Hi, next project: a stereo flash camera that rides on the front of a utility ATV and photographs the fruit zone sideways as the grower drives down the row. Vineyards want to count and size berries weeks before harvest, and the pictures have to look the same at noon and at dusk. We expect to sell about 100 a year. It's a premium tool, so good pictures and no breakdowns come before price.

Driving speed is 7 km/h and the fruit hangs 0.6 to 1.5 m from the lenses. At one metre we need to see half a millimetre, and each picture must overlap the next by at least half. Every pair needs its position. The windscreen and racks rise up to 300 mm above the camera, so whatever looks at the sky has to top that. An eight-hour day's pictures must come out by hand, without tools, and no dirt may get into the camera meanwhile. The grower must also be able to swing the view to the row on the other side without tools.

It clamps to the front rack without drilling. The rack is round 1 inch tube running across the vehicle; counted from the front, the first three tubes lie 65 mm and then 147 mm apart. Keep at least 200 mm between rack and camera body. The body may be 450 mm along the vehicle, 250 mm across and 250 mm high, and the whole set 15 kg. You get 12 V from the vehicle and 45 W on average. It lives outdoors: IP65, air from -10 to 60 °C, and up to 45 °C while standing still. People will lean on it, so reckon with 300 N down on its top, and with a cane pushing whatever looks at the sky rearward with 200 N.

The designer's answer:

**Freezing a row that moves**

At 7 km/h the camera passes the fruit at 1.94 m/s. I take 12-megapixel cameras with global shutters and 8 mm lenses for the 1.1 inch format. A sensor about 14 mm long sees 14/8 x 1 m = 1.75 m of row at one metre. Over some 4,100 pixels that is 0.43 mm each. A flash of 200 µs lets the row move 0.39 mm, just under a pixel at one metre and one and a half at 0.6 m. Five pairs a second lie 0.39 m apart; at 0.6 m the picture is 1.05 m long and still overlaps the next by 63%.

Steady light would be simpler, but twelve emitters at 2.4 A and about 37 V take 1.07 kW. Flashed for 1 ms in each second they average about 1 W. Six stand round each lens, on a radius of 59 mm.

Size needs depth. With the lenses 110 mm apart, one pixel of disparity at one metre is 1000² x 0.0034 / (8 x 110) = 3.9 mm. At 60 mm apart it would be 7 mm. Both cameras sit on one bar of 6061 angle, 10 mm thick, with both seats cut in one set-up. It touches the front cover only between the lenses, so the housing can't bend the pair out of line.

**Sealed box, separate shade**

A sealed box alone would be cheapest. But full sun puts about 1000 W/m² on a roof of 290 x 158 mm, or 46 W, as much as the electronics make. So the box stands inside an open hood of folded 3 mm 5052 sheet, with 8 to 12 mm of air over its roof, 15 in front and 30 behind.

The housing needs bosses, slopes and true sealing faces. Milled from solid it would start as a 23 kg block. Welded plate would warp at its seals. A hundred a year don't repay a die, but they do repay a sand pattern: A356 with walls of 4 and 5 mm, machined wherever it seals or bears. Screws into it from outside end blind in ribs and bosses. The covers are milled 6061 on 2 mm silicone cords; closed-cell sponge, squeezed from 2 to 1.3 mm, seals the faceplate.

The computer makes 20 W. Behind the cameras, its stack and plugs would add some 35 mm to a body that is already 208 mm across, and leave almost nothing of the 250 allowed. So it hangs on a finned panel in the front wall, beside the cameras. The back plate carries 21 upright fins at the hood's open side. Housing, covers and fins offer about 0.34 m² of skin. At 10 W/m²K, 45 W raise it by 13 K, to 58 °C in standing air of 45 °C. I estimate 65 °C at the cameras, which are rated to 75 °C. A small fan stirs the sealed air.

**Hanging it from a rack**

Slotted brackets would hold the aim positively, but they need spanners. I buy a double-socket arm with 86 mm rubber-covered balls, 250 mm apart, closed by one wing knob. The rubber also softens the ride. With a needle thrust bearing under the knob, 12 N m should clamp with about 7 kN, half on each ball and on both its sides. About the bolt's axis the rubber grips at a mean radius of some 20 mm, so a ball holds 7 kN x 20 mm x friction: 84 N m at 0.6.

I estimate the pod at 8.2 kg and the arm at 1.7 kg. At the rack ball they ask 80 N x 0.244 m + 17 N x 0.122 m = 22 N m. The 300 N, pressed on the hood 45 mm ahead of the pod's ball, brings that to 109 N m, which needs a friction of 0.8. A 57 mm ball would need 1.2.

The rack ball stands on a 10 mm rail of 6061 plate, 220 mm ahead of the first tube. Held there, the bare plate (6,500 mm⁴ at its windows) would let the pod sag about 6 mm and bounce at 6 Hz. A 40 x 25 x 2.5 box section screwed underneath raises that to about 100,000 mm⁴, for 0.4 mm and some 25 Hz. With a hand on the hood the weakest section, at a 12 mm access hole, sees 190 N m and about 60 MPa. Three saddles seat on the tubes and lift the keel 2 mm clear of them; M8 U-bolts pull them down.

The antenna stands on a 20 mm aluminium tube. A cane's 200 N acts 315 mm above the lock nut: 63 N m on a thread root of 18.2 mm with a 12 mm bore gives 132 MPa, against a yield of about 240.

**Leads, building and the daily swap**

The 12 V lead has a 7.5 A fuse on the rail. It runs along the arm with slack at each ball. The power board makes 5 V for logic and fan and 48 V for the flash. Antenna leads run inside the mast. Plugs are keyed, and the USB plugs on cameras and computer are locked by screws.

Optics and strobe board are built on the front cover, the computer on its panel and the other boards on a tray inside the back plate. That plate rides on two 8 mm rods and draws out 120 mm, far enough to plug the harness; stops catch it before any lead is taut. The hood slides on past the mast, then spacer and ball are screwed straight to the housing's machined deck, so the hood isn't in that joint.

Pictures go to a 2 TB stick in a cartridge on the front slope, held by a quarter-turn latch. Its well lies outside the seal and drains through a filter; only an IP67 socket passes through the wall.

**Against the vineyard's list**

- Detail at one metre: not shown. A pixel covers 0.43 mm, but the row's 0.39 mm of travel can smear a point over 0.82; the flash must be shorter. Sharpness from 0.6 to 1.5 m: to be tested. Wide open and focused at one metre, a point at 0.6 m blurs over about four and a half pixels, so the iris must close as far as the flash allows.
- Overlap: met, 63% at the nearest row. Equal pictures at noon and dusk: missed in full sun. At some 100 lm/W the flash gives about 34,000 lux at one metre, the sun 100,000. It must be stronger as well as shorter, then be tested.
- View of the sky: met, the antenna's top is 350 mm over the hood, for 300 asked.
- Position of every pair: to be tested. A satellite receiver gives it, and its second pulse times the shutters.
- Eight hours of pictures: met by sum, with every picture halved. Uncompressed, at 120 MB/s, the stick would fill in 4.6 hours; a full day needs compression to under 58%. So the computer halves every picture before it stores it: 60 MB/s x 28,800 s = 1.7 TB a day, on a stick of 2 TB. Before the first sale a test must show that berries still measure true. The swap needs no tools, and the socket stays sealed with the cartridge out.
- Either row: met, the pod turns 180° once the knob is eased. But the same knob frees both balls, so nearly 10 kg can drop on the grower's hands, until a rigid arm carries it. With the arm fore and aft, though, each ball tips the view up or down by only 4°; more means swinging the arm sideways.
- Rack: met, on all three tubes, undrilled. Gap to the body: met with the arm straight ahead, about 250 mm behind the supply plug; with the arm swung sideways it shrinks, past some 38° to under 200: missed until the arm is fixed.
- Body: met, 364 mm of 450 with its plug, 208 of 250 across, 206 of 250 high without mast and ball mount.
- Mass: met by estimate. I budgeted 11.2 kg; the pieces add up to about 12.7 kg, of 15.
- Power: open. The budget, 3.75 A at 12 V, takes all 45 W; if the measured average is higher, the computer must be slowed.
- IP65 and -10 °C: to be tested. Heat at 45 °C standing: 65 °C at the cameras by estimate, but low sun on the unshaded face or back plate could use up the 10 K to spare: to be tested. At 60 °C still air would bring the cameras to 80 °C, so it relies on the wind of driving: to be tested, with larger fins if that falls short.
- 300 N on top: the rail holds, at 60 MPa and up to 180 at the hole's edge, against a yield of about 240, but the aim is missed whenever the rubber's friction is below 0.8, or 0.85 with the hand at the roof's front edge. Wet rubber, at 0.3, holds 42 N m, so a 2 g bump moves it too. That is too high a price for aiming by hand: whoever leans on it could fall. A rigid arm, fixed straight ahead, must replace the ball arm, with an upright pivot over the pod and a spring pin for each row, so that hand, cane and the pod's own weight no longer hang on friction. Its strength has to be worked out, tilt will need a spanner, and the cameras lose the rubber's cushion: a rough ride must show that the pair stays in line without it.
- 200 N on the antenna: met with dry rubber, missed with wet. The mast holds, but the pod ball sees 54 N m, more than the 42 that wet rubber holds.
- No breakdowns: fatigue of rail, keel and mast on rough ground has to be worked out before release.
- Price: not costed.

**Not yet in the model below**

- Rigid arm with its pivot: no release without it.
- Emitters and drivers for the stronger, shorter flash.

design.py (build123d, millimetres) builds the pieces and their assembly, and ends with product, the parts list, where each made piece names the folder of its shop programs. Its other words: joins: how the copies of a body hold; joints: a tree, each at 0 in the pose drawn; after: joints that move first; holds_by: the pair that keeps a setting, or hand, or load; stops: copies that meet at the end of a range; cables: drawn only; order: each copy with the way it comes from, and how far; show: about six seconds of the product at work; stands: false if it is held, hung or bolted down; mounted: what a wall, door or bench holds; comes_out: pulls right out; part_of: the larger machine; in_place: wound, tied or threaded where it sits; yearly: how many are made in a year; spec: the ratings, loads, sizes and flows of such a product; turn: leaves its place by turning; drives: what moves each axis; tools: tool points with their payload. Part 1 of 3:

FILE: design.py
"""Stereo strobe camera for vineyard rows, hung by a ball arm from the front rack of an ATV."""
from functools import cache
from math import cos, radians, sin, sqrt, tan

from build123d import *


# The pod's origin is the middle of its face: x runs into the pod, y to the vehicle's rear, z up.
# Plates that lie across the pod have their own X to the rear, Y up and Z into the pod.
BASELINE = 110

# Threads and seals
PITCH = {2: 0.4, 3: 0.5, 4: 0.7, 5: 0.8, 6: 1, 8: 1.25, 12: 1.75}
FINE_PITCH = 1.5
CLEARANCE = {2: 2.4, 3: 3.4, 4: 4.5, 5: 5.5, 6: 6.6, 8: 9}
SUNK_HEAD = 2.24  # ISO 10642: head over thread diameter
LEAD_IN = 0.5
EDGE_BREAK = 0.3  # on the cut edges that a hand meets
CORD_D, GROOVE_W, GROOVE_DEPTH = 2, 2.7, 1.5

# Faceplate
FACE_R, FACE_T, FACE_EDGE = 81, 7.7, 1
LENS_OPENING = 67
LED_CIRCLE_R, LED_STEP, LEDS_A_LENS = 59, 48, 6
LED_MOUTH_D, LED_THROAT_D = 30, 24
FACE_SCREW_R, FACE_SCREW_INNER, FACE_SCREW_MID = 67, (22, 27), 74
PAD_D, PAD_HOLE = 6.5, 7.2  # stops that set a gasket's squeeze
GASKET_T, GASKET_SQUEEZED = 2, 1.3  # closed-cell silicone sponge
LED_COVER_D, LED_COVER_T, SEALANT_GAP = 32, 4, 0.5

# Emitters and lens cells
LED_SIDE, LED_FACE_D, LED_BASE_T = 24, 19, 1
LED_TAB, LED_TAB_AT = (4, 3), 13.5
SURROUND_FLANGE_D, SURROUND_STEP, SURROUND_PLAY = 71, 5.5, 0.4
SURROUND_MOUTH_D, APERTURE_D = 64, 52
WINDOW_D, WINDOW_T, WINDOW_ROOM = 61, 2, 1
BAFFLE_D, BAFFLE_BORE, BAFFLE_T = 51, 47, 3

# Housing: an octagonal sand casting with a flange at each end, closed by a head and a back plate
HALF_LENGTH, HALF_HEIGHT, SLOPE = 145, 92, 27
FRONT_FLAT, REAR_FLAT, REAR_ROOF = 62, 66, 106
CORNER_R = 5.5
WALL, END_WALL, CAST_R, CAST_BLEND = 4, 5, 3, 2
FLANGE_W, FLANGE_T, MOUTH_R, SEAL_INSET = 14, 5, 10, 10
BOSS_R, BOSS_L, RIB_DEPTH = 6, 21, 12.5
DECK_W, DECK_H = 80, 4  # the machined strip of the roof that carries ball and mast
DECK_Z = HALF_HEIGHT + DECK_H
PLATE_T = 5
SEAT_X = FACE_T + GASKET_SQUEEZED
HOUSING_X, HOUSING_DEPTH = 20, 158
BACK_X = HOUSING_X + HOUSING_DEPTH
HEAD_T = HOUSING_X - SEAT_X
HEAD_ROOM_R, HEAD_FLOOR, HEAD_LUG, HEAD_BLEND, BAR_PAD = 76, 3, 8, 5.5, (52, 62)
STROBE_SEAT_D, STROBE_SEAT_H, STROBE_SEAT_R = 7, 3, 40
COVER_THREAD, BLIND_THREAD, WALL_THREAD, BAY_THREAD = 8, 7.5, 7.8, 5.6
COVER_PINS, PIN_SUNK, PIN_HOLE = [(y, HALF_HEIGHT - CORNER_R) for y in (-50, 50)], 11, 4.2
FITTING_D, FITTING_Z, FITTING_X = 16, 14, {"button": 58, "power": 90, "data": 132}  # the sockets are M16 x 1.5
SWITCH_PITCH, SWITCH_HOLE = 1, 16.2  # a 16 mm push switch is M16 x 1, in a plain hole
VENT_D, VENT_H, VENT_AT = 12, 7, (140, 60)  # M12 x 1.5
LENS_HEIGHT = HALF_HEIGHT + VENT_H
RIB_AT, RIB_W, BACK_FLOOR, BACK_POCKET_R = 47, 12, 2.8, 9
BACK_POCKET_TOP, BACK_POCKET_END = 76, (129, 58)
BACK_FIN, BACK_FIN_PITCH, BACK_FINS = (1.6, 140, 12.5), 12, 21
TRAY_BOSS_D, TRAY_BOSS_H, TRAY_THREAD = 11, 6, 7
TRAY_SCREWS = [(-RIB_AT, -64), (RIB_AT, -64), (-RIB_AT, 64), (RIB_AT, 64)]

# The back plate draws out on two rods, which lie across its middle so that a push there doesn't cock it
GUIDES, GUIDE_W, GUIDE_L, GUIDE_HOLE = [(78, 71), (-66, -71)], 18, 28, 9  # lugs in the housing's back mouth
BUSH_BORE, BUSH_D, BUSH_L, BUSH_TIGHT = 8.2, 10, 25, 0.04
BACK_DRAW, ROD_D, ROD_THREAD, ROD_SEAT, ROD_SEAT_D = 120, 8, 14, 2, 8.1
ROD_L = BACK_DRAW + GUIDE_L + ROD_SEAT
STOP_WASHER, SEAL_WASHER = (4.3, 12, 1), (4.1, 8, 1)

# Cameras on their bar
LENS_X, LENS_L, LENS_D = 9.5, 52, 50  # close behind its window
C_MOUNT_D, C_MOUNT_PITCH = 25.4, 25.4 / 32  # C-mount, 1 inch x 32
CAMERA_X, CAMERA_SIDE, CAMERA_NOSE, CAMERA_L = LENS_X + LENS_L, 29, 10, 40
CAMERA_HOLES = [(side, along) for side in (-10, 10) for along in (15, 33)]
BAR_T, BAR_L, BAR_SPAN, BAR_STEM, BAR_WING = 10, 82, 146, BAR_PAD[0], 32
BAR_FOOT_H, BAR_FOOT_T, BAR_SEAT, BAR_BLEND, BAR_SINK, BAR_SINK_D = 50, 9.5, 0.5, 7, 3.5, 6.5
BAR_TOP = BAR_SEAT - CAMERA_SIDE / 2
BAR_SCREWS, BAR_DOWELS, DOWEL_D, DOWEL_L = [(-13, 17), (13, 17), (0, -4)], [(-14, -4), (14, -4)], 4, 16
BAR_CLIPS = [(side * 28, BAR_TOP - BAR_T / 2) for side in (-1, 1)]  # screws of the clips, in the edge that faces the back mouth

# Heat sink and computer
SINK_AT, SINK_SIZE, SINK_R, SINK_BASE = (94, -7), (108, 96), 5, 4.5
FIN_T, FIN_H, FIN_PITCH, FINS, FIN_L = 1.5, 9.5, 7, 15, 74
SINK_SCREWS = [(x, y) for x in (-44, 0, 44) for y in (-42.5, 42.5)]
SINK_OPENING, SINK_OPENING_R, SINK_SPIGOT, SINK_PLAY, SINK_GROOVE_OUT = (88, 66), 6, 6, 0.3, 3
SPREADER, SPREADER_SCREWS = (66, 42, 3), [(-27, 0), (27, 0)]
THERMAL_PAD, THERMAL_PAD_SQUEEZED = (44, 40, 2), 1.6  # gap filler of 6 W/mK
CARRIER, CARRIER_HOLES = (84, 60), [(x, y) for x in (-38, 38) for y in (-26, 26)]
PORTS = {name: (10 * k - 30, 14) for k, name in enumerate(("network", "rear", "front", "dock", "modem", "serial", "power"))}
PILLAR_L, PORT_H, PLUG_L, DRIVE_AT, DRIVE_LIFT = 12, 7, 14, -10, 2.5
USB_PLUG, USB_REACH, USB_SOCKET, USB_DEPTH = (8.25, 2.4), 6.65, (8.34, 2.56), 6.2  # USB Type-C
JACK_SCREWS, JACK_THREAD, JACK_L = [(-7.5, 0), (7.5, 0)], 6.5, 19  # the two M2 of a locking USB Type-C plug

# Tray, fan and boards; the tray's X points forward and its Z toward the lenses
TRAY_PLAY, TRAY_T, LOCK_WASHER = 3, 2, (4.4, 7.6, 1.8)
FAN_SIDE, FAN_T, FAN_BORE, FAN_HOLES, FAN_H = 60, 15, 57, 50, 37
GRILLE_R, GRILLE_SLOT, GRILLE_SLOTS, GUARD_T = 27, 5.7, 7, 1.2
TAB_X, TAB_W, TAB_H, TAB_RELIEF, TAB_WINDOW = 6, 64, 69, 2, 76
CLINCH_HOLE, STANDOFF_L, BOARD_T, BOARD_HOLE, BOARD_INSET = 4.2, 8, 1.6, 3.2, 4
BOARDS = {"power": ((-91, 0), (70, 108)), "timing": ((101, 0), (50, 92)), "receiver": ((-21, 54), (38, 32)), "modem": ((21, 54), (38, 32))}
HARNESS_CLIPS, HARNESS_POST, HARNESS_D = [(-48, 30, 90), (62, 52, -90), (-48, -40, -90), (62, -40, -90)], 25, 10  # place, and the way to the eye
STROBE_PLAY, USB_LEAD_D = 1, 4
SOCKETS = {  # places on each board
    "power": {"inlet": (-27, 28), "button": (-12, 48), "timing": (8, 48), "computer": (28, 26), "fan": (29, 10), "strobe": (-8, -48)},
    "timing": {"power": (0, 41), "receiver": (-20, 22), "front": (-20, 0), "rear": (-20, -22), "strobe": (0, -41), "computer": (20, -10)},
    "strobe": {"supply": (0, -47), "fire": (0, -62)}}

# Sun hood
HOOD_T, HOOD_BEND_R, HOOD_X, HOOD_W, HOOD_CORNER_R = 3, 4, -12, 198, 3
HOOD_TOP, HOOD_ROOF = 107, (-78, 94)
FRONT_GAP, REAR_GAP = 15, 30
HOOD_FRONT, HOOD_REAR = -HALF_LENGTH - FRONT_GAP - HOOD_T, HALF_LENGTH + REAR_GAP + HOOD_T
FRONT_HEM, REAR_HEM = (-66, 26, 45), (-35, 30, 30)  # height of the fold, length, angle below level
FRONT_WINDOW, SLOPE_WINDOW, HOOD_WINDOW_R = (103, 87), (104, 47), 4
REAR_WINDOW, REAR_WINDOW_X = (118, 66), 103  # leaves 25 for the fingers all round the supply plug
FRONT_PILLARS = [(x, z) for x in (34, 171) for z in (-44, 38)]
REAR_PILLAR_Z = 44
REAR_PILLARS = [(x, FITTING_Z - REAR_PILLAR_Z) for x, _ in FRONT_PILLARS[::2]]
HOOD_HOLE, HOOD_PLAY = 6.5, 2
BUMPERS, BUMPER_D, BUMPER_H = [(101.5, -27), (101.5, 27)], 16, HOOD_TOP - HOOD_T - DECK_Z

# Data bay and cartridge, on the front slope
BAY_X, BAY_ALONG = 100, 35
BAY_FLANGE, BAY_FLANGE_R, BAY_FLANGE_T, BAY_SCREWS = (100, 48), 6, 4, [(x, y) for x in (-42, 42) for y in (-17, 17)]
BAY_BORE, BAY_WALL, BAY_SLEEVE, BAY_PLAY, BAY_LEAD_IN = (68, 20), 3, 13, 0.5, (0.7, 2)
CAP, CAP_T, CAP_EDGE = (96, 26), 6, 1.5
PLUG_PLAY, PLUG_DEPTH, PLUG_EDGE, RING_AT, RING_GROOVE = 0.1, 16, 1, 7, 1.7  # the ring slides, so it is squeezed only a tenth
STICK, STICK_FLOAT, STICK_PAD_T = (44, 10, 18), 0.5, 2
DOCK_FLANGE, DOCK_T, DOCK_L, DOCK_HOLE, DOCK_RING, DOCK_SCREWS = (40, 21), 4, 13, 12, 14, [(-15, 0), (15, 0)]
DOCK_NOSE, DOCK_NOSE_H, DOCK_LAND, NOSE_PLAY = (11, 5), 2, (20, 12), 0.3  # the land round the socket's nose squeezes the plug seal
PLUG_GAP = USB_REACH - USB_DEPTH
WELL = BAY_BORE[0] + 2 * (BAY_WALL + BAY_PLAY), BAY_BORE[1] + 2 * (BAY_WALL + BAY_PLAY)
WELL_DEPTH = PLUG_DEPTH + PLUG_GAP + DOCK_NOSE_H + DOCK_T - BAY_FLANGE_T - GASKET_SQUEEZED
WELL_WALL, BAY_PAD_T, DOCK_BOSS, DOCK_BOSS_T = 4.5, 9, (44, 21), 11
DRAIN_D, DRAIN_Z, DRAIN_L, DRAIN_WEB_L = 5, 56, 27.5, 36.5  # through the front wall; it ends at the well's lowest edge, outside the dock's flange
FILTER_D, FILTER_L, FILTER_THREAD = 6, 6, 8  # the drain's mouth is M6
LATCH_AT, LATCH_D, LATCH_ARM, LATCH_T, LATCH_PLAY = (0, 18), 8, 11, 3, 0.2
LOOP_D, LOOP_LEG, LOOP_SUNK = 3, 6, 5.7  # spring-hard wire
LOOP_BENDS = [(55, 18), (70, 60), (55, 18)]  # angle, radius
LOOP_HALF = LOOP_BENDS[0][1] * (1 - cos(radians(LOOP_BENDS[0][0]))) + LOOP_BENDS[1][1] * sin(radians(LOOP_BENDS[1][0] / 2))
LOOP_SCREW_Z = 2.8

# Ball spacer, mast and antenna
BALL_X, MAST_X = 55, 148
SPACER, SPACER_R, SPACER_T, SPACER_BORE = (66, 66), 8, 12, 40
BASE_THREAD, BASE_BOSS, FOOT_THREAD, FOOT_BOSS = 14.5, (16, 20), 11.2, (12, 16)  # diameter and depth of the bosses under the deck
FOOT_D, FOOT_RISE, FOOT_EDGE = 66, 9, 4
FOOT_T = HOOD_TOP + FOOT_RISE - DECK_Z
FOOT_L, FOOT_BORE, FOOT_SOCKET = 11, 14, 24
FOOT_SCREWS = [(x, y) for x in (-18, 18) for y in (-18, 18)]
SPIGOT_D, SPIGOT_PLAY, FOOT_RING_BORE, FOOT_GROOVE = 28, 0.08, 25, (3, 2.65)
NUT_FLATS, NUT_H = 36, 14
MAST_D, MAST_L = 20, 327
MAST_WALL, MAST_THREADS, COAX_D, COAX_APART = 4, (36, 45), 1.8, 4
NECK_D, NECK_L, NECK_TIP_D, NECK_TAPER = 32, 54, 24, 14
NECK_SOCKET, NECK_BORE, RELIEF_W, RELIEF_D = 44, 8, 4, 20.6
STUD_D, STUD_PITCH, STUD_L, STUD_RELIEF_D = 15.875, 25.4 / 11, 15, 12.8  # 5/8 inch x 11, as long as the antenna's socket allows
ANTENNA_D, ANTENNA_H, ANTENNA_BASE_D, ANTENNA_BASE_T = 92, 24, 88, 3

# Ball arm, size E, and its rail
BALL_D, BALL_CORE_D, BALL_HEIGHT, BALL_NECK_D, BALL_SQUEEZE = 86, 70, 85, 34, 0.3
BASE_D, BASE_T, BASE_SCREWS = 92, 10, [(x, y) for x in (-25, 25) for y in (-25, 25)]
ARM_L, ARM_RISE, SOCKET_R, WAIST_R, ARM_LIP = 250, 13, 48, 37, 28
WAIST_SWEEP = (ARM_L ** 2 / 4 + WAIST_R ** 2 - SOCKET_R ** 2) / (2 * (SOCKET_R - WAIST_R))
ARM_GAP, ARM_WALL, ARM_NOTCH, ARM_NOTCH_OUT, ARM_BOSS = 6, 4.5, 42, 11, 46
BOLT_D, BOLT_L, BOLT_SEAT, SPRING_AT, SPRING_L = 12, 110, 38, 45, 44
KNOB_L, KNOB_H, KNOB_HUB_D, KNOB_LEAN = 138, 37, 36, 31
THRUST_D, THRUST_T = 26, 4  # with it, 12 N m on the knob clamp with 7 kN
RAIL_YAW, RAIL_PITCH = -7, 5.5
RAIL_W, RAIL_T, RAIL_SHOULDER, RAIL_TAIL, RAIL_TAIL_W, RAIL_L = 104, 10, 320, 375, 56, 470
RAIL_SLOTS = [(-36, 252, 112), (36, 252, 112), (0, 430, 52)]  # place and length
RAIL_WINDOWS, RAIL_WINDOW = [(0, 85), (0, 155)], (54, 26)
KEEL, KEEL_WALL, KEEL_R, KEEL_ENDS, KEEL_ACCESS_D = (40, 25), 2.5, 1, (-42, 398), 12  # box section under the rail
KEEL_SCREWS, KEEL_DRAINS, KEEL_DRAIN_D = [(0, y) for y in (-28, 0, 28, 120, 200, 280, 345, 387)], [(0, 63), (0, 133)], 6
U_BOLTS, U_BOLT_D, U_BOLT_RISE, RACK_TUBE_D, U_BOLT_INSIDE = [(-36, 285), (36, 220), (0, 432)], 8, 33, 25.4, 28  # for tubes of 22 to 26
SADDLE, SADDLE_R, SADDLE_RISE = (16, 54, 35), 13, KEEL[1] + 2
RAIL_WASHER, NUT_M8_H = (8.4, 21, 4), 6.8
FUSE_AT, FUSE_SCREWS = (0, 345), [(0, -30), (0, 30)]
SUPPLY_D, SUPPLY_X, CLIP_T, CLIP_AT, TIE_AT, TIE_W, TIE_T = 6, 100, 0.8, (6, 255), 60, 4.8, 1.2


def polar(radius, angle):
    return radius * cos(radians(angle)), radius * sin(radians(angle))


def flat(place):
    return round(place.position.X, 3), round(place.position.Y, 3)


def grown(size, by):
    return size[0] + 2 * by, size[1] + 2 * by


def shifted(points, x, y=0):
    return [(a + x, b + y) for a, b in points]


def corner_holes(board):
    w, h = grown(BOARDS[board][1], -BOARD_INSET)
    return [(x, y) for x in (-w / 2, w / 2) for y in (-h / 2, h / 2)]


# Patterns round the two lenses
EYES = [Rot(Z=turn) * Pos(BASELINE / 2, 0) for turn in (0, 180)]
LENSES = [flat(eye) for eye in EYES]
LEDS = [eye * Rot(Z=LED_STEP * (k - (LEDS_A_LENS - 1) / 2)) * Pos(LED_CIRCLE_R, 0) for eye in EYES for k in range(LEDS_A_LENS)]
LED_CENTRES = [flat(led) for led in LEDS]
LUGS = [eye * Rot(Z=LED_STEP * k) * Pos(FACE_SCREW_R, 0) for eye in EYES for k in range(-2, 3)] + [Rot(Z=turn) * Pos(FACE_SCREW_MID, 0) for turn in (-90, 90)]
FACE_SCREWS = [flat(lug) for lug in LUGS] + [(a * FACE_SCREW_INNER[0], b * FACE_SCREW_INNER[1]) for a in (-1, 1) for b in (-1, 1)]
STROBE_SEATS = [flat(eye * Pos(*polar(STROBE_SEAT_R, LED_STEP * k))) for eye in EYES for k in (-2, 0, 2)]
CLIP_POSTS = [(x, y) for x, y, _ in HARNESS_CLIPS]
STANDOFFS = [p for board, (at, _) in BOARDS.items() for p in shifted(corner_holes(board), *at)]
FAN_SCREWS = [(a * FAN_HOLES / 2, b * FAN_HOLES / 2) for a in (-1, 1) for b in (-1, 1)]

# Outlines of housing and hood (y, z)
RISE = tan(radians(SLOPE))
UPPER = [(HALF_LENGTH, REAR_FLAT), (REAR_ROOF, HALF_HEIGHT), (-HALF_LENGTH + (HALF_HEIGHT - FRONT_FLAT) / RISE, HALF_HEIGHT), (-HALF_LENGTH, FRONT_FLAT)]
OCTAGON = UPPER + [(y, -z) for y, z in reversed(UPPER)]
HOOD_LINE = [(HOOD_FRONT + polar(*FRONT_HEM[1:])[0], FRONT_HEM[0] - polar(*FRONT_HEM[1:])[1]), (HOOD_FRONT, FRONT_HEM[0]),
             (HOOD_FRONT, HOOD_TOP - (HOOD_ROOF[0] - HOOD_FRONT) * RISE), (HOOD_ROOF[0], HOOD_TOP),
             (HOOD_ROOF[1], HOOD_TOP), (HOOD_REAR, HOOD_TOP - (HOOD_REAR - HOOD_ROOF[1]) * RISE),
             (HOOD_REAR, REAR_HEM[0]), (HOOD_REAR - polar(*REAR_HEM[1:])[0], REAR_HEM[0] - polar(*REAR_HEM[1:])[1])]

# The housing's outer faces, from the pod's origin, each with its Z pointing out
FLIP = Rot(X=180)
DECK = Pos(0, 0, DECK_Z)
FLOOR = Pos(*VENT_AT, -HALF_HEIGHT) * FLIP
FRONT = Pos(0, -HALF_LENGTH, 0) * Rot(X=90)
REAR = Pos(0, HALF_LENGTH, FITTING_Z) * Rot(X=-90)
FACET = Pos(BAY_X, -HALF_LENGTH, FRONT_FLAT) * Rot(X=SLOPE) * Pos(0, BAY_ALONG)
WELL_FLOOR = FACET * Pos(Z=-WELL_DEPTH)
FAN_TAB = Pos(TAB_X, 0, FAN_H) * Rot(Y=-90)  # on the tray
UP, DOWN = (Align.CENTER, Align.CENTER, Align.MIN), (Align.CENTER, Align.CENTER, Align.MAX)


def across(x):
    return Plane.YZ.offset(x).location


# Features. A face is a place whose Z points out of the metal.
def drilled(face, points, d, depth):
    with Locations(*[face * Pos(*p) for p in points]):
        Cylinder(d / 2, depth, align=DOWN, mode=Mode.SUBTRACT)


def blind_thread(face, points, d, depth):
    drilled(face, points, d, depth)
    drilled(face, points, d - PITCH[d], depth + 2 * PITCH[d])


def countersunk(face, points, d, depth):
    drilled(face, points, CLEARANCE[d], depth)
    with Locations(*[face * Pos(*p) for p in points]):
        Cone(d / 2, SUNK_HEAD * d / 2, (SUNK_HEAD - 1) * d / 2, align=DOWN, mode=Mode.SUBTRACT)


def lead_in(face, points, d, size=LEAD_IN):
    with Locations(*[face * Pos(*p) for p in points]):
        Cone(d / 2, d / 2 + size, size, align=DOWN, mode=Mode.SUBTRACT)


def block(at, *size, mode=Mode.ADD):
    with Locations(at):
        Box(*size, align=UP, mode=mode)


def disc(d, z0, z1, at=(0, 0), mode=Mode.ADD):
    with Locations((*at, z0)):
        Cylinder(d / 2, z1 - z0, align=UP, mode=mode)


def level(part, z):
    """The edges that lie in the plane at z."""
    return part.edges().filter_by(Plane.XY).filter_by_position(Axis.Z, z - 0.01, z + 0.01)


def break_edges(*faces):
    chamfer([edge for face in faces for edge in face.edges()], EDGE_BREAK)


# Sketches that several pieces share
def half_section(*points):
    with BuildSketch(Plane.XZ) as section:
        Polygon(*points, align=None)
    return section.sketch


def hexagon(flats, z=0):
    with BuildSketch(Plane.XY.offset(z)) as shape:
        RegularPolygon(flats / 2, 6, major_radius=False)
    return shape.sketch


def rounded(size, radius, face=Pos()):
    with BuildSketch(face) as shape:
        RectangleRounded(*size, radius)
    return shape.sketch


def oval(size, face=Pos()):
    with BuildSketch(face) as shape:
        SlotOverall(*size)
    return shape.sketch


def round_lenses(radius, z=0):
    return oval((BASELINE + 2 * radius, 2 * radius), Pos(Z=z))


def circle(d):
    with BuildSketch() as shape:
        Circle(d / 2)
    return shape.sketch


@cache
def head_room():
    """The hollow of the head that the strobe board lies in. Lugs carry the outer face screws."""
    with BuildSketch() as shape:
        add(round_lenses(HEAD_ROOM_R))
        with Locations(*[lug * Pos(HEAD_LUG, 0) for lug in LUGS]):
            SlotCenterToCenter(2 * HEAD_LUG, HEAD_LUG, mode=Mode.SUBTRACT)
        offset(amount=-HEAD_BLEND)
        offset(amount=HEAD_BLEND)
    return shape.sketch


@cache
def octagon(inset, radius):
    with BuildSketch() as shape:
        Polygon(*OCTAGON, align=None)
        offset(amount=-inset, kind=Kind.INTERSECTION)
        fillet(shape.vertices(), radius)
    return shape.sketch


def housing_outline():
    return octagon(0, CORNER_R)


def mouth(less=0):
    return octagon(FLANGE_W + less, MOUTH_R - less)


COVER_SCREWS = [flat(Pos(arc.arc_center)) for arc in housing_outline().edges().filter_by(GeomType.CIRCLE)]
COVER_SCREWS += [(0, side * (HALF_HEIGHT - CORNER_R)) for side in (-1, 1)]
# Ribs and bosses lie behind the screws that come from outside, so that their holes stay blind
FRONT_RIBS = [sorted((pillar[1], screw[1])) for pillar, screw in zip(FRONT_PILLARS[:2], shifted(SINK_SCREWS, *SINK_AT))]
END_BOSSES = COVER_SCREWS + COVER_PINS + [(HALF_LENGTH - RIB_DEPTH + BOSS_R, REAR_PILLAR_Z)]


def housing_section(stock=0):
    """The outline with the deck on its roof."""
    top = DECK_H + stock
    with BuildSketch() as shape:
        add(housing_outline())
        with Locations((0, HALF_HEIGHT)):
            Trapezoid(DECK_W + 2 * DECK_H, top, 45, align=(Align.CENTER, Align.MIN))
        fillet([v for v in shape.vertices() if abs(abs(v.X) - DECK_W / 2 - DECK_H) < 0.01], CAST_R)
    return shape.sketch


def housing_room(bosses=()):
    with BuildSketch() as shape:
        Polygon(*OCTAGON, align=None)
        offset(amount=-WALL, kind=Kind.INTERSECTION)
        Rectangle(2 * (HALF_LENGTH - END_WALL), 2 * HALF_HEIGHT, mode=Mode.INTERSECT)
        for low, high in FRONT_RIBS:
            with Locations((-HALF_LENGTH, (low + high) / 2)):
                RectangleRounded(2 * RIB_DEPTH, high - low + 2 * CORNER_R, CAST_R, mode=Mode.SUBTRACT)
        for place in bosses:
            with Locations(place):
                Circle(BOSS_R, mode=Mode.SUBTRACT)
        offset(amount=-CAST_R)
        offset(amount=CAST_R)
    return shape.sketch


def cover_seal_line():
    return mouth(SEAL_INSET - FLANGE_W).face().outer_wire()


def sink_seal_line():
    return rounded(grown(SINK_OPENING, SINK_GROOVE_OUT), SINK_OPENING_R + SINK_GROOVE_OUT).face().outer_wire()


def groove(line, z):
    with BuildSketch(Plane.XY.offset(z)) as shape:
        add(Face(line.offset_2d(GROOVE_W / 2)))
        add(Face(line.offset_2d(-GROOVE_W / 2)), mode=Mode.SUBTRACT)
    return shape.sketch


# Made pieces: the optical end
def make_faceplate():
    back = Pos(Z=FACE_T)
    with BuildPart() as plate:
        extrude(round_lenses(FACE_R), FACE_T)
        chamfer(level(plate, 0), FACE_EDGE)
        with Locations(*[(*p, FACE_T) for p in FACE_SCREWS]):
            Cylinder(PAD_D / 2, GASKET_SQUEEZED, align=UP)
        drilled(back, LED_CENTRES, LED_COVER_D + 2 * SEALANT_GAP, LED_COVER_T)
        with Locations(*LEDS):
            Hole(LED_THROAT_D / 2)
            Cone(LED_MOUTH_D / 2, LED_THROAT_D / 2, (LED_MOUTH_D - LED_THROAT_D) / 2, align=UP, mode=Mode.SUBTRACT)
        drilled(back, LENSES, LENS_OPENING, FACE_T)
        lead_in(FLIP, LENSES, LENS_OPENING, FACE_EDGE)
        drilled(back, LENSES, SURROUND_FLANGE_D + 1, FACE_T - SURROUND_STEP)
        countersunk(FLIP, FACE_SCREWS, 3, SEAT_X)
    return plate.part


def make_face_gasket():
    """Seals on the backs of faceplate, emitter covers and lens cells, and holds the covers on their seats."""
    with BuildPart() as gasket:
        extrude(round_lenses(FACE_R - 0.3), GASKET_T)
        drilled(Pos(Z=GASKET_T), LED_CENTRES, LED_THROAT_D + 0.5, GASKET_T)
        drilled(Pos(Z=GASKET_T), LENSES, APERTURE_D, GASKET_T)
        drilled(Pos(Z=GASKET_T), FACE_SCREWS, PAD_HOLE, GASKET_T)
    return gasket.part


def make_led_cover():
    with BuildPart() as cover:
        disc(LED_COVER_D, 0, LED_COVER_T)
    return cover.part


def make_lens_surround():
    outer, seat_r, seat_z = (LENS_OPENING - SURROUND_PLAY) / 2, WINDOW_D / 2 + WINDOW_ROOM, FACE_T - WINDOW_T
    with BuildPart() as ring:
        revolve(half_section((SURROUND_MOUTH_D / 2, 0), (outer - LEAD_IN, 0), (outer, LEAD_IN), (outer, SURROUND_STEP), (SURROUND_FLANGE_D / 2, SURROUND_STEP),
                             (SURROUND_FLANGE_D / 2, FACE_T), (seat_r, FACE_T), (seat_r, seat_z), (APERTURE_D / 2, seat_z), (APERTURE_D / 2, seat_z - 1)), Axis.Z)
    return ring.part


def make_light_baffle():
    with BuildPart() as ring:
        disc(BAFFLE_D, 0, BAFFLE_T)
        Hole(BAFFLE_BORE / 2)
    return ring.part


def make_optical_head():
    """Closes the housing. The strobe board lies in its hollow, and the stereo bar stands on the pad between the lenses."""
    inside, floor, seats = Pos(Z=HEAD_T), Pos(Z=HEAD_FLOOR), Pos(Z=HEAD_FLOOR + STROBE_SEAT_H)
    with BuildPart() as head:
        extrude(inside * housing_outline(), PLATE_T, dir=(0, 0, -1))
        break_edges(*head.faces().filter_by(Plane.XY))
        extrude(round_lenses(FACE_R), HEAD_T - PLATE_T)
        chamfer(level(head, 0), EDGE_BREAK)
        extrude(floor * head_room(), HEAD_T, dir=(0, 0, 1), mode=Mode.SUBTRACT)
        extrude(rounded(BAR_PAD, 3), HEAD_T)
        with Locations(*[floor * Pos(*p) for p in STROBE_SEATS]):
            Cylinder(STROBE_SEAT_D / 2, STROBE_SEAT_H, align=UP)
        extrude(groove(cover_seal_line(), HEAD_T), GROOVE_DEPTH, dir=(0, 0, -1), mode=Mode.SUBTRACT)
        drilled(floor, LENSES, APERTURE_D, HEAD_FLOOR)
        drilled(floor, LED_CENTRES, LED_THROAT_D, HEAD_FLOOR)
        drilled(seats, STROBE_SEATS, 3, HEAD_T)
        drilled(inside, BAR_SCREWS, 4, HEAD_T)
        drilled(inside, BAR_DOWELS, DOWEL_D - 0.02, HEAD_T)
        drilled(inside, COVER_PINS, PIN_HOLE, PLATE_T)
        blind_thread(FLIP, FACE_SCREWS, 3, BLIND_THREAD + 0.5)
        countersunk(Pos(Z=HEAD_T - PLATE_T) * FLIP, COVER_SCREWS, 4, PLATE_T)
    return head.part


def bar_plan():
    with BuildSketch() as plan:
        Rectangle(BAR_STEM, BAR_L, align=(Align.CENTER, Align.MIN))
        with Locations((0, BAR_L - BAR_WING / 2)):
            RectangleRounded(BAR_SPAN, BAR_WING, 3)
        fillet([v for v in plan.vertices() if abs(abs(v.X) - BAR_STEM / 2) < 0.01 and abs(v.Y - BAR_L + BAR_WING) < 0.01], BAR_BLEND)
    return plan.sketch


BAR_UNDERSIDE = Pos(Y=BAR_TOP - BAR_T) * Rot(X=90)


def make_stereo_bar():
    """Cut from an angle. It touches the head only between the lenses, so the housing can't bend it."""
    screws = [p for y, _ in LENSES for p in shifted(CAMERA_HOLES, y, CAMERA_X - HOUSING_X)]
    with BuildPart() as bar:
        extrude(BAR_UNDERSIDE * bar_plan(), -BAR_T)
        block((0, BAR_TOP - BAR_T + BAR_FOOT_H / 2, 0), BAR_STEM, BAR_FOOT_H, BAR_FOOT_T)
        for y, _ in LENSES:
            block((y, 0, 0), CAMERA_SIDE + 0.2, CAMERA_SIDE, BAR_L, mode=Mode.SUBTRACT)
        drilled(BAR_UNDERSIDE, screws, CLEARANCE[3], BAR_T)
        drilled(BAR_UNDERSIDE, screws, BAR_SINK_D, BAR_SINK)
        blind_thread(Pos(Z=BAR_L), BAR_CLIPS, 3, BLIND_THREAD)
        drilled(Pos(Z=BAR_FOOT_T), BAR_SCREWS, CLEARANCE[4], BAR_FOOT_T)
        drilled(Pos(Z=BAR_FOOT_T), BAR_DOWELS, DOWEL_D + 0.03, BAR_FOOT_T)
    return bar.part


def make_strobe_board():
    """The emitters are soldered to its underside, and their drivers stand behind them."""
    with BuildPart() as board:
        with BuildSketch():
            add(head_room())
            offset(amount=-STROBE_PLAY)
            add(round_lenses(BAR_PAD[1] / 2 + STROBE_PLAY), mode=Mode.SUBTRACT)
        extrude(amount=BOARD_T, dir=(0, 0, 1))
        drilled(Pos(Z=BOARD_T), STROBE_SEATS, BOARD_HOLE, BOARD_T)
    return board.part


# Made pieces: the housing and what it holds
IN_HOUSING = across(HOUSING_X).inverse()
ENDS = (FLIP, Pos(Z=HOUSING_DEPTH))


def cast_boss(plan, face, wall, depth):
    """A boss that reaches inward from an outer face of the housing: rounded at its end, and blended into the wall that it stands on."""
    with BuildPart() as boss:
        extrude(plan, -depth)
        fillet(level(boss, -depth), CAST_BLEND)
        with BuildSketch():
            add(plan)
            offset(amount=CAST_R)
        extrude(amount=-wall)
        fillet(boss.faces().filter_by_position(Axis.Z, -wall - 0.01, 0.01 - wall).filter_by(Plane.XY)[0].inner_wires()[0].edges(), CAST_BLEND)
    return IN_HOUSING * face * boss.part


def guide_lugs():
    """One hangs from the roof and one stands on the floor. They run out through the back end, which is faced."""
    plan = rounded((GUIDE_L + CAST_R, GUIDE_W), CAST_R, Pos(BACK_X + (CAST_R - GUIDE_L) / 2, 0))
    return [cast_boss(plan, Rot(X=0 if z > 0 else 180) * Pos(0, abs(y), HALF_HEIGHT), WALL, HALF_HEIGHT - abs(z) + GUIDE_W / 2) for y, z in GUIDES]


def housing_hollow():
    """What the core leaves free: the room between the flanges, less all bosses, and both mouths."""
    under_deck = ((BASE_BOSS, shifted(BASE_SCREWS, BALL_X)), (FOOT_BOSS, shifted(FOOT_SCREWS, MAST_X)))
    bosses = [cast_boss(circle(d), DECK * Pos(*p), DECK_H + WALL, depth) for (d, depth), points in under_deck for p in points]
    lump, web = WELL_DEPTH + WELL_WALL, DRAIN_D + 2 * WELL_WALL
    bosses += [cast_boss(rounded(BAY_FLANGE, BAY_FLANGE_R), FACET, WALL, BAY_PAD_T), cast_boss(oval(grown(WELL, WELL_WALL)), FACET, BAY_PAD_T, lump),
               cast_boss(oval(DOCK_BOSS), FACET, lump, WELL_DEPTH + DOCK_BOSS_T),
               cast_boss(oval((2 * web, web), Rot(Z=90)), FRONT * Pos(BAY_X, DRAIN_Z + web / 2), END_WALL, DRAIN_WEB_L), *guide_lugs()]
    rooms = []
    for plan, end in ((housing_room(END_BOSSES), FLANGE_T), (housing_room(), BOSS_L)):
        with BuildPart() as room:
            extrude(Pos(Z=end) * plan, HOUSING_DEPTH - 2 * end, dir=(0, 0, 1))
            fillet(level(room, end) + level(room, HOUSING_DEPTH - end), CAST_BLEND)
        rooms.append(room.part)
    with BuildPart() as hollow:
        extrude(mouth(), HOUSING_DEPTH, dir=(0, 0, 1))
        add(rooms)
        add(bosses, mode=Mode.SUBTRACT)
    return hollow.part


def make_housing():
    """The data bay's well is part of the wall: it drains outward through a filter, and only the sealed socket passes through it."""
    head_end, back_end = ENDS
    deck, front, rear, facet, well, floor = (IN_HOUSING * face for face in (DECK, FRONT, REAR, FACET, WELL_FLOOR, FLOOR))
    with BuildPart() as body:
        extrude(housing_section(), HOUSING_DEPTH, dir=(0, 0, 1))
        for end in ENDS:
            blind_thread(end, COVER_SCREWS, 4, COVER_THREAD + 0.5)
        drilled(head_end, [(x, -y) for x, y in COVER_PINS], DOWEL_D - 0.02, PIN_SUNK + 1)
        drilled(back_end, GUIDES, GUIDE_HOLE, GUIDE_L + 0.5)
        drilled(back_end, GUIDES, BUSH_D, BUSH_L + LEAD_IN)
        lead_in(back_end, GUIDES, BUSH_D)
        extrude(rounded(SINK_OPENING, SINK_OPENING_R, front * Pos(*SINK_AT)), -RIB_DEPTH - 0.5, mode=Mode.SUBTRACT)
        blind_thread(front, shifted(SINK_SCREWS, *SINK_AT), 4, WALL_THREAD)
        blind_thread(front, FRONT_PILLARS, 5, WALL_THREAD)
        extrude(oval(WELL, facet), -WELL_DEPTH, mode=Mode.SUBTRACT)
        drilled(front, [(BAY_X, DRAIN_Z)], DRAIN_D, DRAIN_L)
        drilled(front, [(BAY_X, DRAIN_Z)], FILTER_D, FILTER_THREAD)
        drilled(well, [(0, 0)], DOCK_HOLE, DOCK_BOSS_T + 0.5)
        blind_thread(well, DOCK_SCREWS, 3, BLIND_THREAD)
        blind_thread(facet, BAY_SCREWS, 3, BAY_THREAD)
        blind_thread(deck, shifted(BASE_SCREWS, BALL_X), 6, BASE_THREAD)
        blind_thread(deck, shifted(FOOT_SCREWS, MAST_X), 4, FOOT_THREAD)
        drilled(deck, [(MAST_X, 0)], SPIGOT_D, FOOT_BOSS[1])
        lead_in(deck, [(MAST_X, 0)], SPIGOT_D, 1)
        drilled(rear, [(FITTING_X["power"], 0), (FITTING_X["data"], 0)], FITTING_D, END_WALL + 0.5)
        drilled(rear, [(FITTING_X["button"], 0)], SWITCH_HOLE, END_WALL + 0.5)
        blind_thread(rear, REAR_PILLARS, 5, WALL_THREAD)
        drilled(floor, [(0, 0)], VENT_D, WALL + 0.5)
        add(housing_hollow(), mode=Mode.SUBTRACT)
    return body.part


def back_pockets():
    """Centres and sizes of the pockets between the back plate's ribs."""
    low, near = RIB_W / 2, RIB_AT + RIB_W / 2
    far, high = BACK_POCKET_END
    middle = [((0, b * (low + BACK_POCKET_TOP) / 2), (2 * RIB_AT - RIB_W, BACK_POCKET_TOP - low)) for b in (-1, 1)]
    return middle + [((a * (near + far) / 2, b * (low + high) / 2), (far - near, high - low)) for a in (-1, 1) for b in (-1, 1)]


def make_back_plate():
    """Its fins stand upright in the open air. With its ten screws out it draws out like a drawer, on the two rods that are seated in it."""
    fin_t, fin_l, fin_h = BACK_FIN
    with BuildPart() as plate:
        extrude(housing_outline(), PLATE_T, dir=(0, 0, 1))
        break_edges(*plate.faces().filter_by(Plane.XY))
        extrude(groove(cover_seal_line(), 0), GROOVE_DEPTH, dir=(0, 0, 1), mode=Mode.SUBTRACT)
        for at, size in back_pockets():
            extrude(rounded(size, BACK_POCKET_R, Pos(*at)), PLATE_T - BACK_FLOOR, mode=Mode.SUBTRACT)
        with Locations(*TRAY_SCREWS):
            Cylinder(TRAY_BOSS_D / 2, TRAY_BOSS_H, align=DOWN)
        blind_thread(Pos(Z=-TRAY_BOSS_H) * FLIP, TRAY_SCREWS, 4, TRAY_THREAD + 0.5)
        with BuildSketch(Plane.XY.offset(PLATE_T)), GridLocations(BACK_FIN_PITCH, 0, BACK_FINS, 1):
            SlotOverall(fin_l, fin_t, rotation=90)
        extrude(amount=fin_h)
        chamfer(level(plate, PLATE_T + fin_h), EDGE_BREAK)
        drilled(Pos(Z=PLATE_T), COVER_SCREWS + GUIDES, CLEARANCE[4], PLATE_T)
        drilled(FLIP, [(x, -y) for x, y in GUIDES], ROD_SEAT_D, ROD_SEAT)
    return plate.part


def make_heat_sink():
    inside = Pos(Z=-SINK_SPIGOT) * FLIP
    with BuildPart() as sink:
        extrude(rounded(SINK_SIZE, SINK_R), SINK_BASE)
        extrude(rounded(grown(SINK_OPENING, -SINK_PLAY), SINK_OPENING_R), -SINK_SPIGOT)
        chamfer(level(sink, -SINK_SPIGOT), LEAD_IN)
        with Locations((0, 0, SINK_BASE)), GridLocations(FIN_PITCH, 0, FINS, 1):
            Box(FIN_T, FIN_L, FIN_H, align=UP)
        extrude(groove(sink_seal_line(), 0), GROOVE_DEPTH, dir=(0, 0, 1), mode=Mode.SUBTRACT)
        drilled(Pos(Z=SINK_BASE), SINK_SCREWS, CLEARANCE[4], SINK_BASE)
        blind_thread(inside, CARRIER_HOLES + SPREADER_SCREWS, 3, BLIND_THREAD)
    return sink.part


def make_heat_spreader():
    with BuildPart() as plate:
        extrude(rounded(SPREADER[:2], 4), SPREADER[2])
        countersunk(Pos(Z=SPREADER[2]), SPREADER_SCREWS, 3, SPREADER[2])
    return plate.part


def make_thermal_pad():
    with BuildPart() as pad:
        extrude(rounded(THERMAL_PAD[:2], 2), THERMAL_PAD[2])
    return pad.part


def fan_grille():
    with BuildSketch() as slots:
        for k in range(GRILLE_SLOTS):
            y = (k - (GRILLE_SLOTS - 1) / 2) * (GRILLE_SLOT + TRAY_T)
            with Locations((0, y)):
                SlotOverall(2 * sqrt(GRILLE_R ** 2 - y ** 2), GRILLE_SLOT)
    return slots.sketch


def tray_outline():
    notch = GUIDE_W + 2 * TRAY_PLAY
    with BuildSketch() as shape:
        add(Rot(Z=180) * mouth(TRAY_PLAY))
        with Locations(*[(-y, z) for y, z in GUIDES]):
            RectangleRounded(notch, notch, TRAY_PLAY, mode=Mode.SUBTRACT)
        fillet([v for v in shape.vertices() if any(abs(abs(v.X + y) - notch / 2) < 0.01 and v.Y / z > 1 for y, z in GUIDES)], TRAY_T)
    return shape.sketch


def make_tray():
    """Follows the housing's mouth and passes its guide lugs. A tab is folded up from its middle to carry the fan."""
    root = TAB_X - TRAY_T
    with BuildPart() as tray:
        extrude(tray_outline(), TRAY_T, dir=(0, 0, 1))
        block(((root + TAB_WINDOW) / 2, 0, 0), TAB_WINDOW - root, TAB_W + 2 * TAB_RELIEF, TRAY_T, mode=Mode.SUBTRACT)
        for side in (-1, 1):
            extrude(oval((4 * TAB_RELIEF, TAB_RELIEF), Pos(root, side * (TAB_W + TAB_RELIEF) / 2)), TRAY_T, mode=Mode.SUBTRACT)
        with BuildSketch(Plane.XZ):
            with Locations((root, 2 * TRAY_T)):
                Circle(2 * TRAY_T)
                Circle(TRAY_T, mode=Mode.SUBTRACT)
                Rectangle(2 * TRAY_T, 2 * TRAY_T, align=(Align.MIN, Align.MAX), mode=Mode.INTERSECT)
            with Locations((TAB_X, 2 * TRAY_T)):
                Rectangle(TRAY_T, TAB_H - 2 * TRAY_T, align=Align.MIN)
        extrude(amount=TAB_W / 2, both=True)
        extrude(FAN_TAB * fan_grille(), -TRAY_T, mode=Mode.SUBTRACT)
        drilled(FAN_TAB, FAN_SCREWS, CLINCH_HOLE, TRAY_T)
        drilled(Pos(Z=TRAY_T), STANDOFFS + CLIP_POSTS, CLINCH_HOLE, TRAY_T)
        drilled(Pos(Z=TRAY_T), TRAY_SCREWS, CLEARANCE[4], TRAY_T)
    return tray.part


def plain_board(name):
    with BuildPart() as board:
        extrude(rounded(BOARDS[name][1], 3), BOARD_T)
        drilled(Pos(Z=BOARD_T), corner_holes(name), BOARD_HOLE, BOARD_T)
    return board.part


def make_power_board():
    return plain_board("power")


def make_timing_board():
    return plain_board("timing")


def make_data_bay():
    """A flanged sleeve that guides the cartridge in the housing's well."""
    with BuildPart() as bay:
        extrude(rounded(BAY_FLANGE, BAY_FLANGE_R), BAY_FLANGE_T)
        extrude(oval(grown(BAY_BORE, BAY_WALL)), -BAY_SLEEVE)
        extrude(oval(BAY_BORE), BAY_SLEEVE, both=True, mode=Mode.SUBTRACT)
        top = bay.faces().sort_by(Axis.Z)[-1]
        chamfer(top.inner_wires()[0].edges(), *BAY_LEAD_IN, reference=top)
        with Locations(*BAY_SCREWS):
            Cylinder(PAD_D / 2, GASKET_SQUEEZED, align=DOWN)
        countersunk(Pos(Z=BAY_FLANGE_T), BAY_SCREWS, 3, BAY_FLANGE_T + GASKET_SQUEEZED)
        drilled(Pos(Z=BAY_FLANGE_T), [LATCH_AT], 3, BAY_FLANGE_T)
    return bay.part


def make_bay_gasket():
    with BuildPart() as gasket:
        extrude(rounded(BAY_FLANGE, BAY_FLANGE_R), GASKET_T)
        extrude(oval(WELL), GASKET_T, mode=Mode.SUBTRACT)
        drilled(Pos(Z=GASKET_T), BAY_SCREWS, PAD_HOLE, GASKET_T)
    return gasket.part


def make_data_cartridge():
    """The stick hangs in it on a foam pad, free to find its socket."""
    with BuildPart() as case:
        extrude(oval(grown(BAY_BORE, -PLUG_PLAY)), -PLUG_DEPTH)
        chamfer(level(case, -PLUG_DEPTH), PLUG_EDGE)
        with BuildSketch(Plane.XY.offset(-RING_AT)):
            SlotOverall(*BAY_BORE)
            SlotOverall(*grown(BAY_BORE, -RING_GROOVE - PLUG_PLAY), mode=Mode.SUBTRACT)
        extrude(amount=GROOVE_W / 2, both=True, mode=Mode.SUBTRACT)
        extrude(oval(CAP), CAP_T)
        fillet(level(case, CAP_T), CAP_EDGE)
        extrude(rounded(grown(STICK, STICK_FLOAT), 3, Pos(Z=-PLUG_DEPTH)), STICK[2] + STICK_PAD_T, mode=Mode.SUBTRACT)
        drilled(Pos(Z=CAP_T), [(-LOOP_HALF, 0), (LOOP_HALF, 0)], LOOP_D + 0.2, CAP_T)
        for side in (-1, 1):
            blind_thread(Pos(side * CAP[0] / 2, 0, LOOP_SCREW_Z) * Rot(Y=side * 90), [(0, 0)], 3, CAP[0] / 2 - LOOP_HALF + 1)
    return case.part


def make_plug_seal():
    """Self-adhesive sponge. It shuts the stick into the cartridge, and seals all round the plug on the dock's land."""
    with BuildPart() as seal:
        extrude(oval(grown(BAY_BORE, -PLUG_PLAY - PLUG_EDGE)), GASKET_T)
        extrude(oval(grown(DOCK_NOSE, NOSE_PLAY)), GASKET_T, mode=Mode.SUBTRACT)
    return seal.part

def make_pull_loop():
    with BuildPart() as loop:
        with BuildLine(Plane.XZ) as path:
            run = Line((-LOOP_HALF, 0), (-LOOP_HALF, LOOP_LEG))
            for angle, radius in LOOP_BENDS:
                run = JernArc(run @ 1, run % 1, radius, -angle)
            Line(run @ 1, (LOOP_HALF, 0))
        with BuildSketch(Pos(-LOOP_HALF, 0)):
            Circle(LOOP_D / 2)
        sweep(path=path.line)
    return loop.part


# Made pieces: hood, mast and rail
def hood_cutouts():
    """Windows and holes: the leg of the hood's line that has it, its place and its shape. Ball spacer and mast foot pass through with air all round."""
    front, rear, roof = FRONT * Pos(Z=FRONT_GAP), REAR * Pos(Z=REAR_GAP), Pos(Z=HOOD_TOP - HOOD_T)
    slope = FACET * Pos(Z=(FACET.inverse() * Pos(0, *HOOD_LINE[2])).position.Z - HOOD_T)
    hole, notch = circle(HOOD_HOLE), FOOT_D + 2 * HOOD_PLAY
    return [(1, front * Pos(*SINK_AT), rounded(FRONT_WINDOW, HOOD_WINDOW_R)), *[(1, front * Pos(*p), hole) for p in FRONT_PILLARS],
            (2, slope, rounded(SLOPE_WINDOW, HOOD_WINDOW_R)),
            (3, roof * Pos(BALL_X, 0), rounded(grown(SPACER, HOOD_PLAY), SPACER_R + HOOD_PLAY)), (3, roof * Pos(MAST_X + notch / 2, 0), oval((2 * notch, notch))),
            (5, rear * Pos(REAR_WINDOW_X, 0), rounded(REAR_WINDOW, HOOD_WINDOW_R)), *[(5, rear * Pos(*p), hole) for p in REAR_PILLARS]]


def make_sun_hood():
    with BuildPart() as hood:
        with BuildSketch(Plane.YZ.offset(HOOD_X)):
            with BuildLine():
                FilletPolyline(*HOOD_LINE, radius=HOOD_BEND_R + HOOD_T)
                offset(amount=HOOD_T, side=Side.RIGHT)
            make_face()
        extrude(amount=HOOD_W, dir=(1, 0, 0))
        for _, place, shape in hood_cutouts():
            extrude(place * shape, HOOD_T + 1, both=True, mode=Mode.SUBTRACT)
        ends = hood.edges().filter_by(GeomType.LINE).group_by(Axis.X)
        fillet([e for e in ends[0] + ends[-1] if abs(e.length - HOOD_T) < 0.01], HOOD_CORNER_R)
        break_edges(*[face for face in hood.faces().filter_by(GeomType.PLANE) if face.bounding_box().size.X > HOOD_W - 1])
    return hood.part


def make_ball_spacer():
    """Stands on the housing's deck and holds the ball base 1 mm over the hood."""
    with BuildPart() as spacer:
        extrude(rounded(SPACER, SPACER_R), SPACER_T)
        Hole(SPACER_BORE / 2)
        drilled(Pos(Z=SPACER_T), BASE_SCREWS, CLEARANCE[6], SPACER_T)
    return spacer.part


def make_mast_foot():
    spigot, floor = (SPIGOT_D - SPIGOT_PLAY) / 2, FOOT_T - FOOT_SOCKET
    with BuildPart() as foot:
        revolve(half_section((0, -FOOT_L), (spigot - LEAD_IN, -FOOT_L), (spigot, LEAD_IN - FOOT_L), (spigot, -sum(FOOT_GROOVE)), (FOOT_RING_BORE / 2, -sum(FOOT_GROOVE)),
                             (FOOT_RING_BORE / 2, -FOOT_GROOVE[0]), (spigot, -FOOT_GROOVE[0]), (spigot, 0), (FOOT_D / 2, 0), (FOOT_D / 2, FOOT_T), (0, FOOT_T)), Axis.Z)
        fillet(level(foot, FOOT_T).filter_by(GeomType.CIRCLE), FOOT_EDGE)
        Hole(FOOT_BORE / 2)
        disc(MAST_D, floor, FOOT_T, mode=Mode.SUBTRACT)
        disc(RELIEF_D, floor, floor + RELIEF_W, mode=Mode.SUBTRACT)
        countersunk(Pos(Z=FOOT_T), FOOT_SCREWS, 4, FOOT_T)
    return foot.part


def crowned(flats, z0, z1):
    """The turned body that bevels a hexagon's corners at 30 degrees."""
    inner, outer = flats / 2 - 0.2, flats * 0.6
    drop = (outer - inner) * tan(radians(30))
    return half_section((0, z0), (inner, z0), (outer, z0 + drop), (outer, z1 - drop), (inner, z1), (0, z1))


def make_mast_nut():
    with BuildPart() as nut:
        extrude(hexagon(NUT_FLATS), NUT_H)
        revolve(crowned(NUT_FLATS, 0, NUT_H), Axis.Z, mode=Mode.INTERSECT)
        Hole(MAST_D / 2)
    return nut.part


def make_mast():
    with BuildPart() as tube:
        disc(MAST_D, 0, MAST_L)
        chamfer(tube.edges().filter_by(GeomType.CIRCLE), 1)
        Hole(MAST_D / 2 - MAST_WALL)
    return tube.part


def make_antenna_neck():
    tip = NECK_L + STUD_L
    with BuildPart() as neck:
        revolve(half_section((0, 0), (NECK_TIP_D / 2, 0), (NECK_D / 2, NECK_TAPER), (NECK_D / 2, NECK_L), (STUD_RELIEF_D / 2, NECK_L), (STUD_RELIEF_D / 2, NECK_L + RELIEF_W),
                             (STUD_D / 2, NECK_L + RELIEF_W), (STUD_D / 2, tip - 1.5), (STUD_D / 2 - 1.5, tip), (0, tip)), Axis.Z)
        Hole(NECK_BORE / 2)
        disc(MAST_D, 0, NECK_SOCKET, mode=Mode.SUBTRACT)
        disc(RELIEF_D, NECK_SOCKET - RELIEF_W, NECK_SOCKET, mode=Mode.SUBTRACT)
    return neck.part


def rail_plan():
    side = [(RAIL_W / 2, 0), (RAIL_W / 2, RAIL_SHOULDER), (RAIL_TAIL_W / 2, RAIL_TAIL), (RAIL_TAIL_W / 2, RAIL_L)]
    with BuildSketch() as plan:
        Polygon(*side, *[(-x, y) for x, y in reversed(side)], align=None)
        fillet(plan.vertices().filter_by_position(Axis.Y, 1, RAIL_L), 20)
        Circle(RAIL_W / 2)
        for x, y, length in RAIL_SLOTS:
            with Locations((x, y)):
                SlotOverall(length, CLEARANCE[U_BOLT_D], rotation=90, mode=Mode.SUBTRACT)
        with Locations(*RAIL_WINDOWS):
            SlotOverall(*RAIL_WINDOW, rotation=90, mode=Mode.SUBTRACT)
    return plan.sketch


RAIL_THREADS = {6: BASE_SCREWS + KEEL_SCREWS, 5: [CLIP_AT], 4: shifted(FUSE_SCREWS, *FUSE_AT)}


def make_rack_rail():
    with BuildPart() as rail:
        extrude(rail_plan(), RAIL_T)
        break_edges(*rail.faces().filter_by(Plane.XY))
        for d, points in RAIL_THREADS.items():
            drilled(Pos(Z=RAIL_T), points, d, RAIL_T)
            lead_in(Pos(Z=RAIL_T), points, d, EDGE_BREAK)
            lead_in(FLIP, [(x, -y) for x, y in points], d, EDGE_BREAK)
    return rail.part


def make_rail_keel():
    """Screwed under the rail from inside, it makes a beam of it. Its front end is mitred, to clear the hood when the pod is tipped."""
    start, end = KEEL_ENDS
    with BuildPart() as keel:
        with BuildSketch(Plane.XZ.offset(-start)), Locations((0, -KEEL[1] / 2)):
            Rectangle(*KEEL)
            Rectangle(*grown(KEEL, -KEEL_WALL), mode=Mode.SUBTRACT)
        extrude(amount=start - end)
        split(bisect_by=Plane((0, start, 0), z_dir=(0, 1, 1)))
        mitre, *_, tail = keel.faces().sort_by(Axis.Y)
        break_edges(mitre, tail)
        extrude(rounded(KEEL, KEEL_R, Plane.XZ.offset(-start).location * Pos(0, -KEEL[1] / 2)), start - end, mode=Mode.INTERSECT)
        drilled(Pos(), KEEL_SCREWS, CLEARANCE[6], KEEL_WALL)
        drilled(Pos(), KEEL_DRAINS, KEEL_DRAIN_D, KEEL_WALL)
        drilled(Pos(Z=KEEL_WALL - KEEL[1]), KEEL_SCREWS[1:], KEEL_ACCESS_D, KEEL_WALL)
        lead_in(Pos(Z=-KEEL[1]) * Rot(Y=180), KEEL_SCREWS[1:], KEEL_ACCESS_D, EDGE_BREAK)
    return keel.part


U_HALF = (U_BOLT_INSIDE + U_BOLT_D) / 2
U_PAIR = [(0, -U_HALF), (0, U_HALF)]


def make_rack_saddle():
    """Lies flat under the rail and seats on the rack's tube."""
    with BuildPart() as saddle:
        Box(*SADDLE, align=DOWN)
        with Locations((0, 0, -SADDLE_RISE - SADDLE_R)):
            Cylinder(SADDLE_R, SADDLE[0], rotation=(0, 90, 0), mode=Mode.SUBTRACT)
        drilled(Pos(), U_PAIR, CLEARANCE[U_BOLT_D], SADDLE[2])
    return saddle.part


# Bought units: optics
def make_led():
    with BuildPart() as led:
        block((0, 0, -LED_BASE_T), LED_SIDE, LED_SIDE, LED_BASE_T)
        disc(LED_FACE_D + 2, -LED_BASE_T - 0.8, -LED_BASE_T)
        for side in (-1, 1):
            block((0, side * LED_TAB_AT, -0.3), *LED_TAB, 0.3)
    return led.part


def make_lens_window():
    with BuildPart() as pane:
        disc(WINDOW_D, 0, WINDOW_T)
    return pane.part


LENS_BORE = [(17, 7), (17, 8), (18, 8), (18, 10), (12, 16), (12, 42), (9, 46), (9, LENS_L + 2)]


def make_lens():
    r = LENS_D / 2
    with BuildPart() as lens:
        revolve(half_section((18, 7), (18, 4), (20, 4), (20, 2), (21.5, 2), (21.5, 0), (r, 0), (r, 9), (19, 15), (19, 18), (20, 18), (20, 30), (18.5, 30), (18.5, 35),
                             (19.5, 35), (19.5, 44), (16, 44), (16, LENS_L), (C_MOUNT_D / 2, LENS_L), (C_MOUNT_D / 2, LENS_L + 4), (9, LENS_L + 4), *LENS_BORE[::-1]), Axis.Z)
        with Locations((0, 21, 24), (0, 21, 40)):  # locks of focus and iris
            Cylinder(2, 6, rotation=(90, 0, 0))
    return lens.part


def make_lens_glass():
    with BuildPart() as glass:
        with BuildSketch(Plane.XZ):
            with BuildLine():
                TangentArc((0, 2), LENS_BORE[0], tangent=(1, 0))
                Polyline(*LENS_BORE, (0, LENS_L + 2), (0, 2))
            make_face()
        revolve(axis=Axis.Z)
    return glass.part


def locking_usb_socket(face):
    extrude(oval(USB_SOCKET, face), -USB_REACH, mode=Mode.SUBTRACT)
    drilled(face, JACK_SCREWS, 2, JACK_THREAD)


CAMERA_USB, CAMERA_TRIGGER = Pos(0, -7, CAMERA_L), Pos(0, 7, CAMERA_L)


def make_camera():
    with BuildPart() as camera:
        extrude(rounded((CAMERA_SIDE, CAMERA_SIDE), 1.5, Pos(Z=CAMERA_NOSE)), CAMERA_L - CAMERA_NOSE)
        disc(CAMERA_SIDE - 1.2, 0, CAMERA_NOSE)
        disc(C_MOUNT_D, 0, 6, mode=Mode.SUBTRACT)
        block((0, 0, 6), 16, 12, 17.526 - 6, mode=Mode.SUBTRACT)  # the sensor lies at the C-mount's flange distance
        locking_usb_socket(CAMERA_USB)
        disc(9, CAMERA_L, CAMERA_L + PLUG_L, flat(CAMERA_TRIGGER))
        drilled(Pos(Y=-CAMERA_SIDE / 2) * Rot(X=90), CAMERA_HOLES, 3, 5)
    return camera.part


# Bought units: electrics
def make_usb_plug():
    with BuildPart() as plug:
        extrude(rounded((20, 7), 3), PLUG_L)
        chamfer(level(plug, PLUG_L), 0.5)
        extrude(oval(USB_PLUG), -USB_REACH)
        drilled(Pos(Z=PLUG_L), JACK_SCREWS, CLEARANCE[2], PLUG_L)
    return plug.part


def make_jack_screw():
    with BuildPart() as screw:
        shank(2, JACK_L)
        disc(4.5, 0, 6)
    return screw.part


USB_PORTS = [Pos(*PORTS[name], BOARD_T + PORT_H) * Rot(Z=90) for name in ("dock", "modem", "front", "rear")]


def make_computer():
    module = PILLAR_L - SPREADER[2] - THERMAL_PAD_SQUEEZED
    with BuildPart() as unit:
        extrude(rounded(CARRIER, 3), BOARD_T)
        block((0, 0, -4.5), 69, 45, 4.5)
        block((0, 0, -module), 46, 42, module)
        for place in PORTS.values():
            block((*place, BOARD_T), 7, 13, PORT_H)
        for port in USB_PORTS:
            block(port * FLIP, 20, 7, PORT_H)
            locking_usb_socket(port)
        block((-39, DRIVE_AT, BOARD_T), 6, 23, 4.5)  # M.2 socket, key M
        block((-38, DRIVE_AT, BOARD_T + DRIVE_LIFT), 6.2, 22.2, 0.8, mode=Mode.SUBTRACT)
        disc(5.5, BOARD_T, BOARD_T + DRIVE_LIFT, (39, DRIVE_AT))
        drilled(Pos(Z=BOARD_T + DRIVE_LIFT), [(39, DRIVE_AT)], 3, BOARD_T + DRIVE_LIFT)
        drilled(Pos(Z=BOARD_T), CARRIER_HOLES, CLEARANCE[3], BOARD_T)
    return unit.part


def make_drive():  # M.2 2280
    with BuildPart() as card:
        block((-40, 0, 0), 80, 22, 0.8)
        for x in (-16, -36, -58):
            block((x, 0, 0.8), 16, 16, 1.3)
        Hole(1.75)
    return card.part
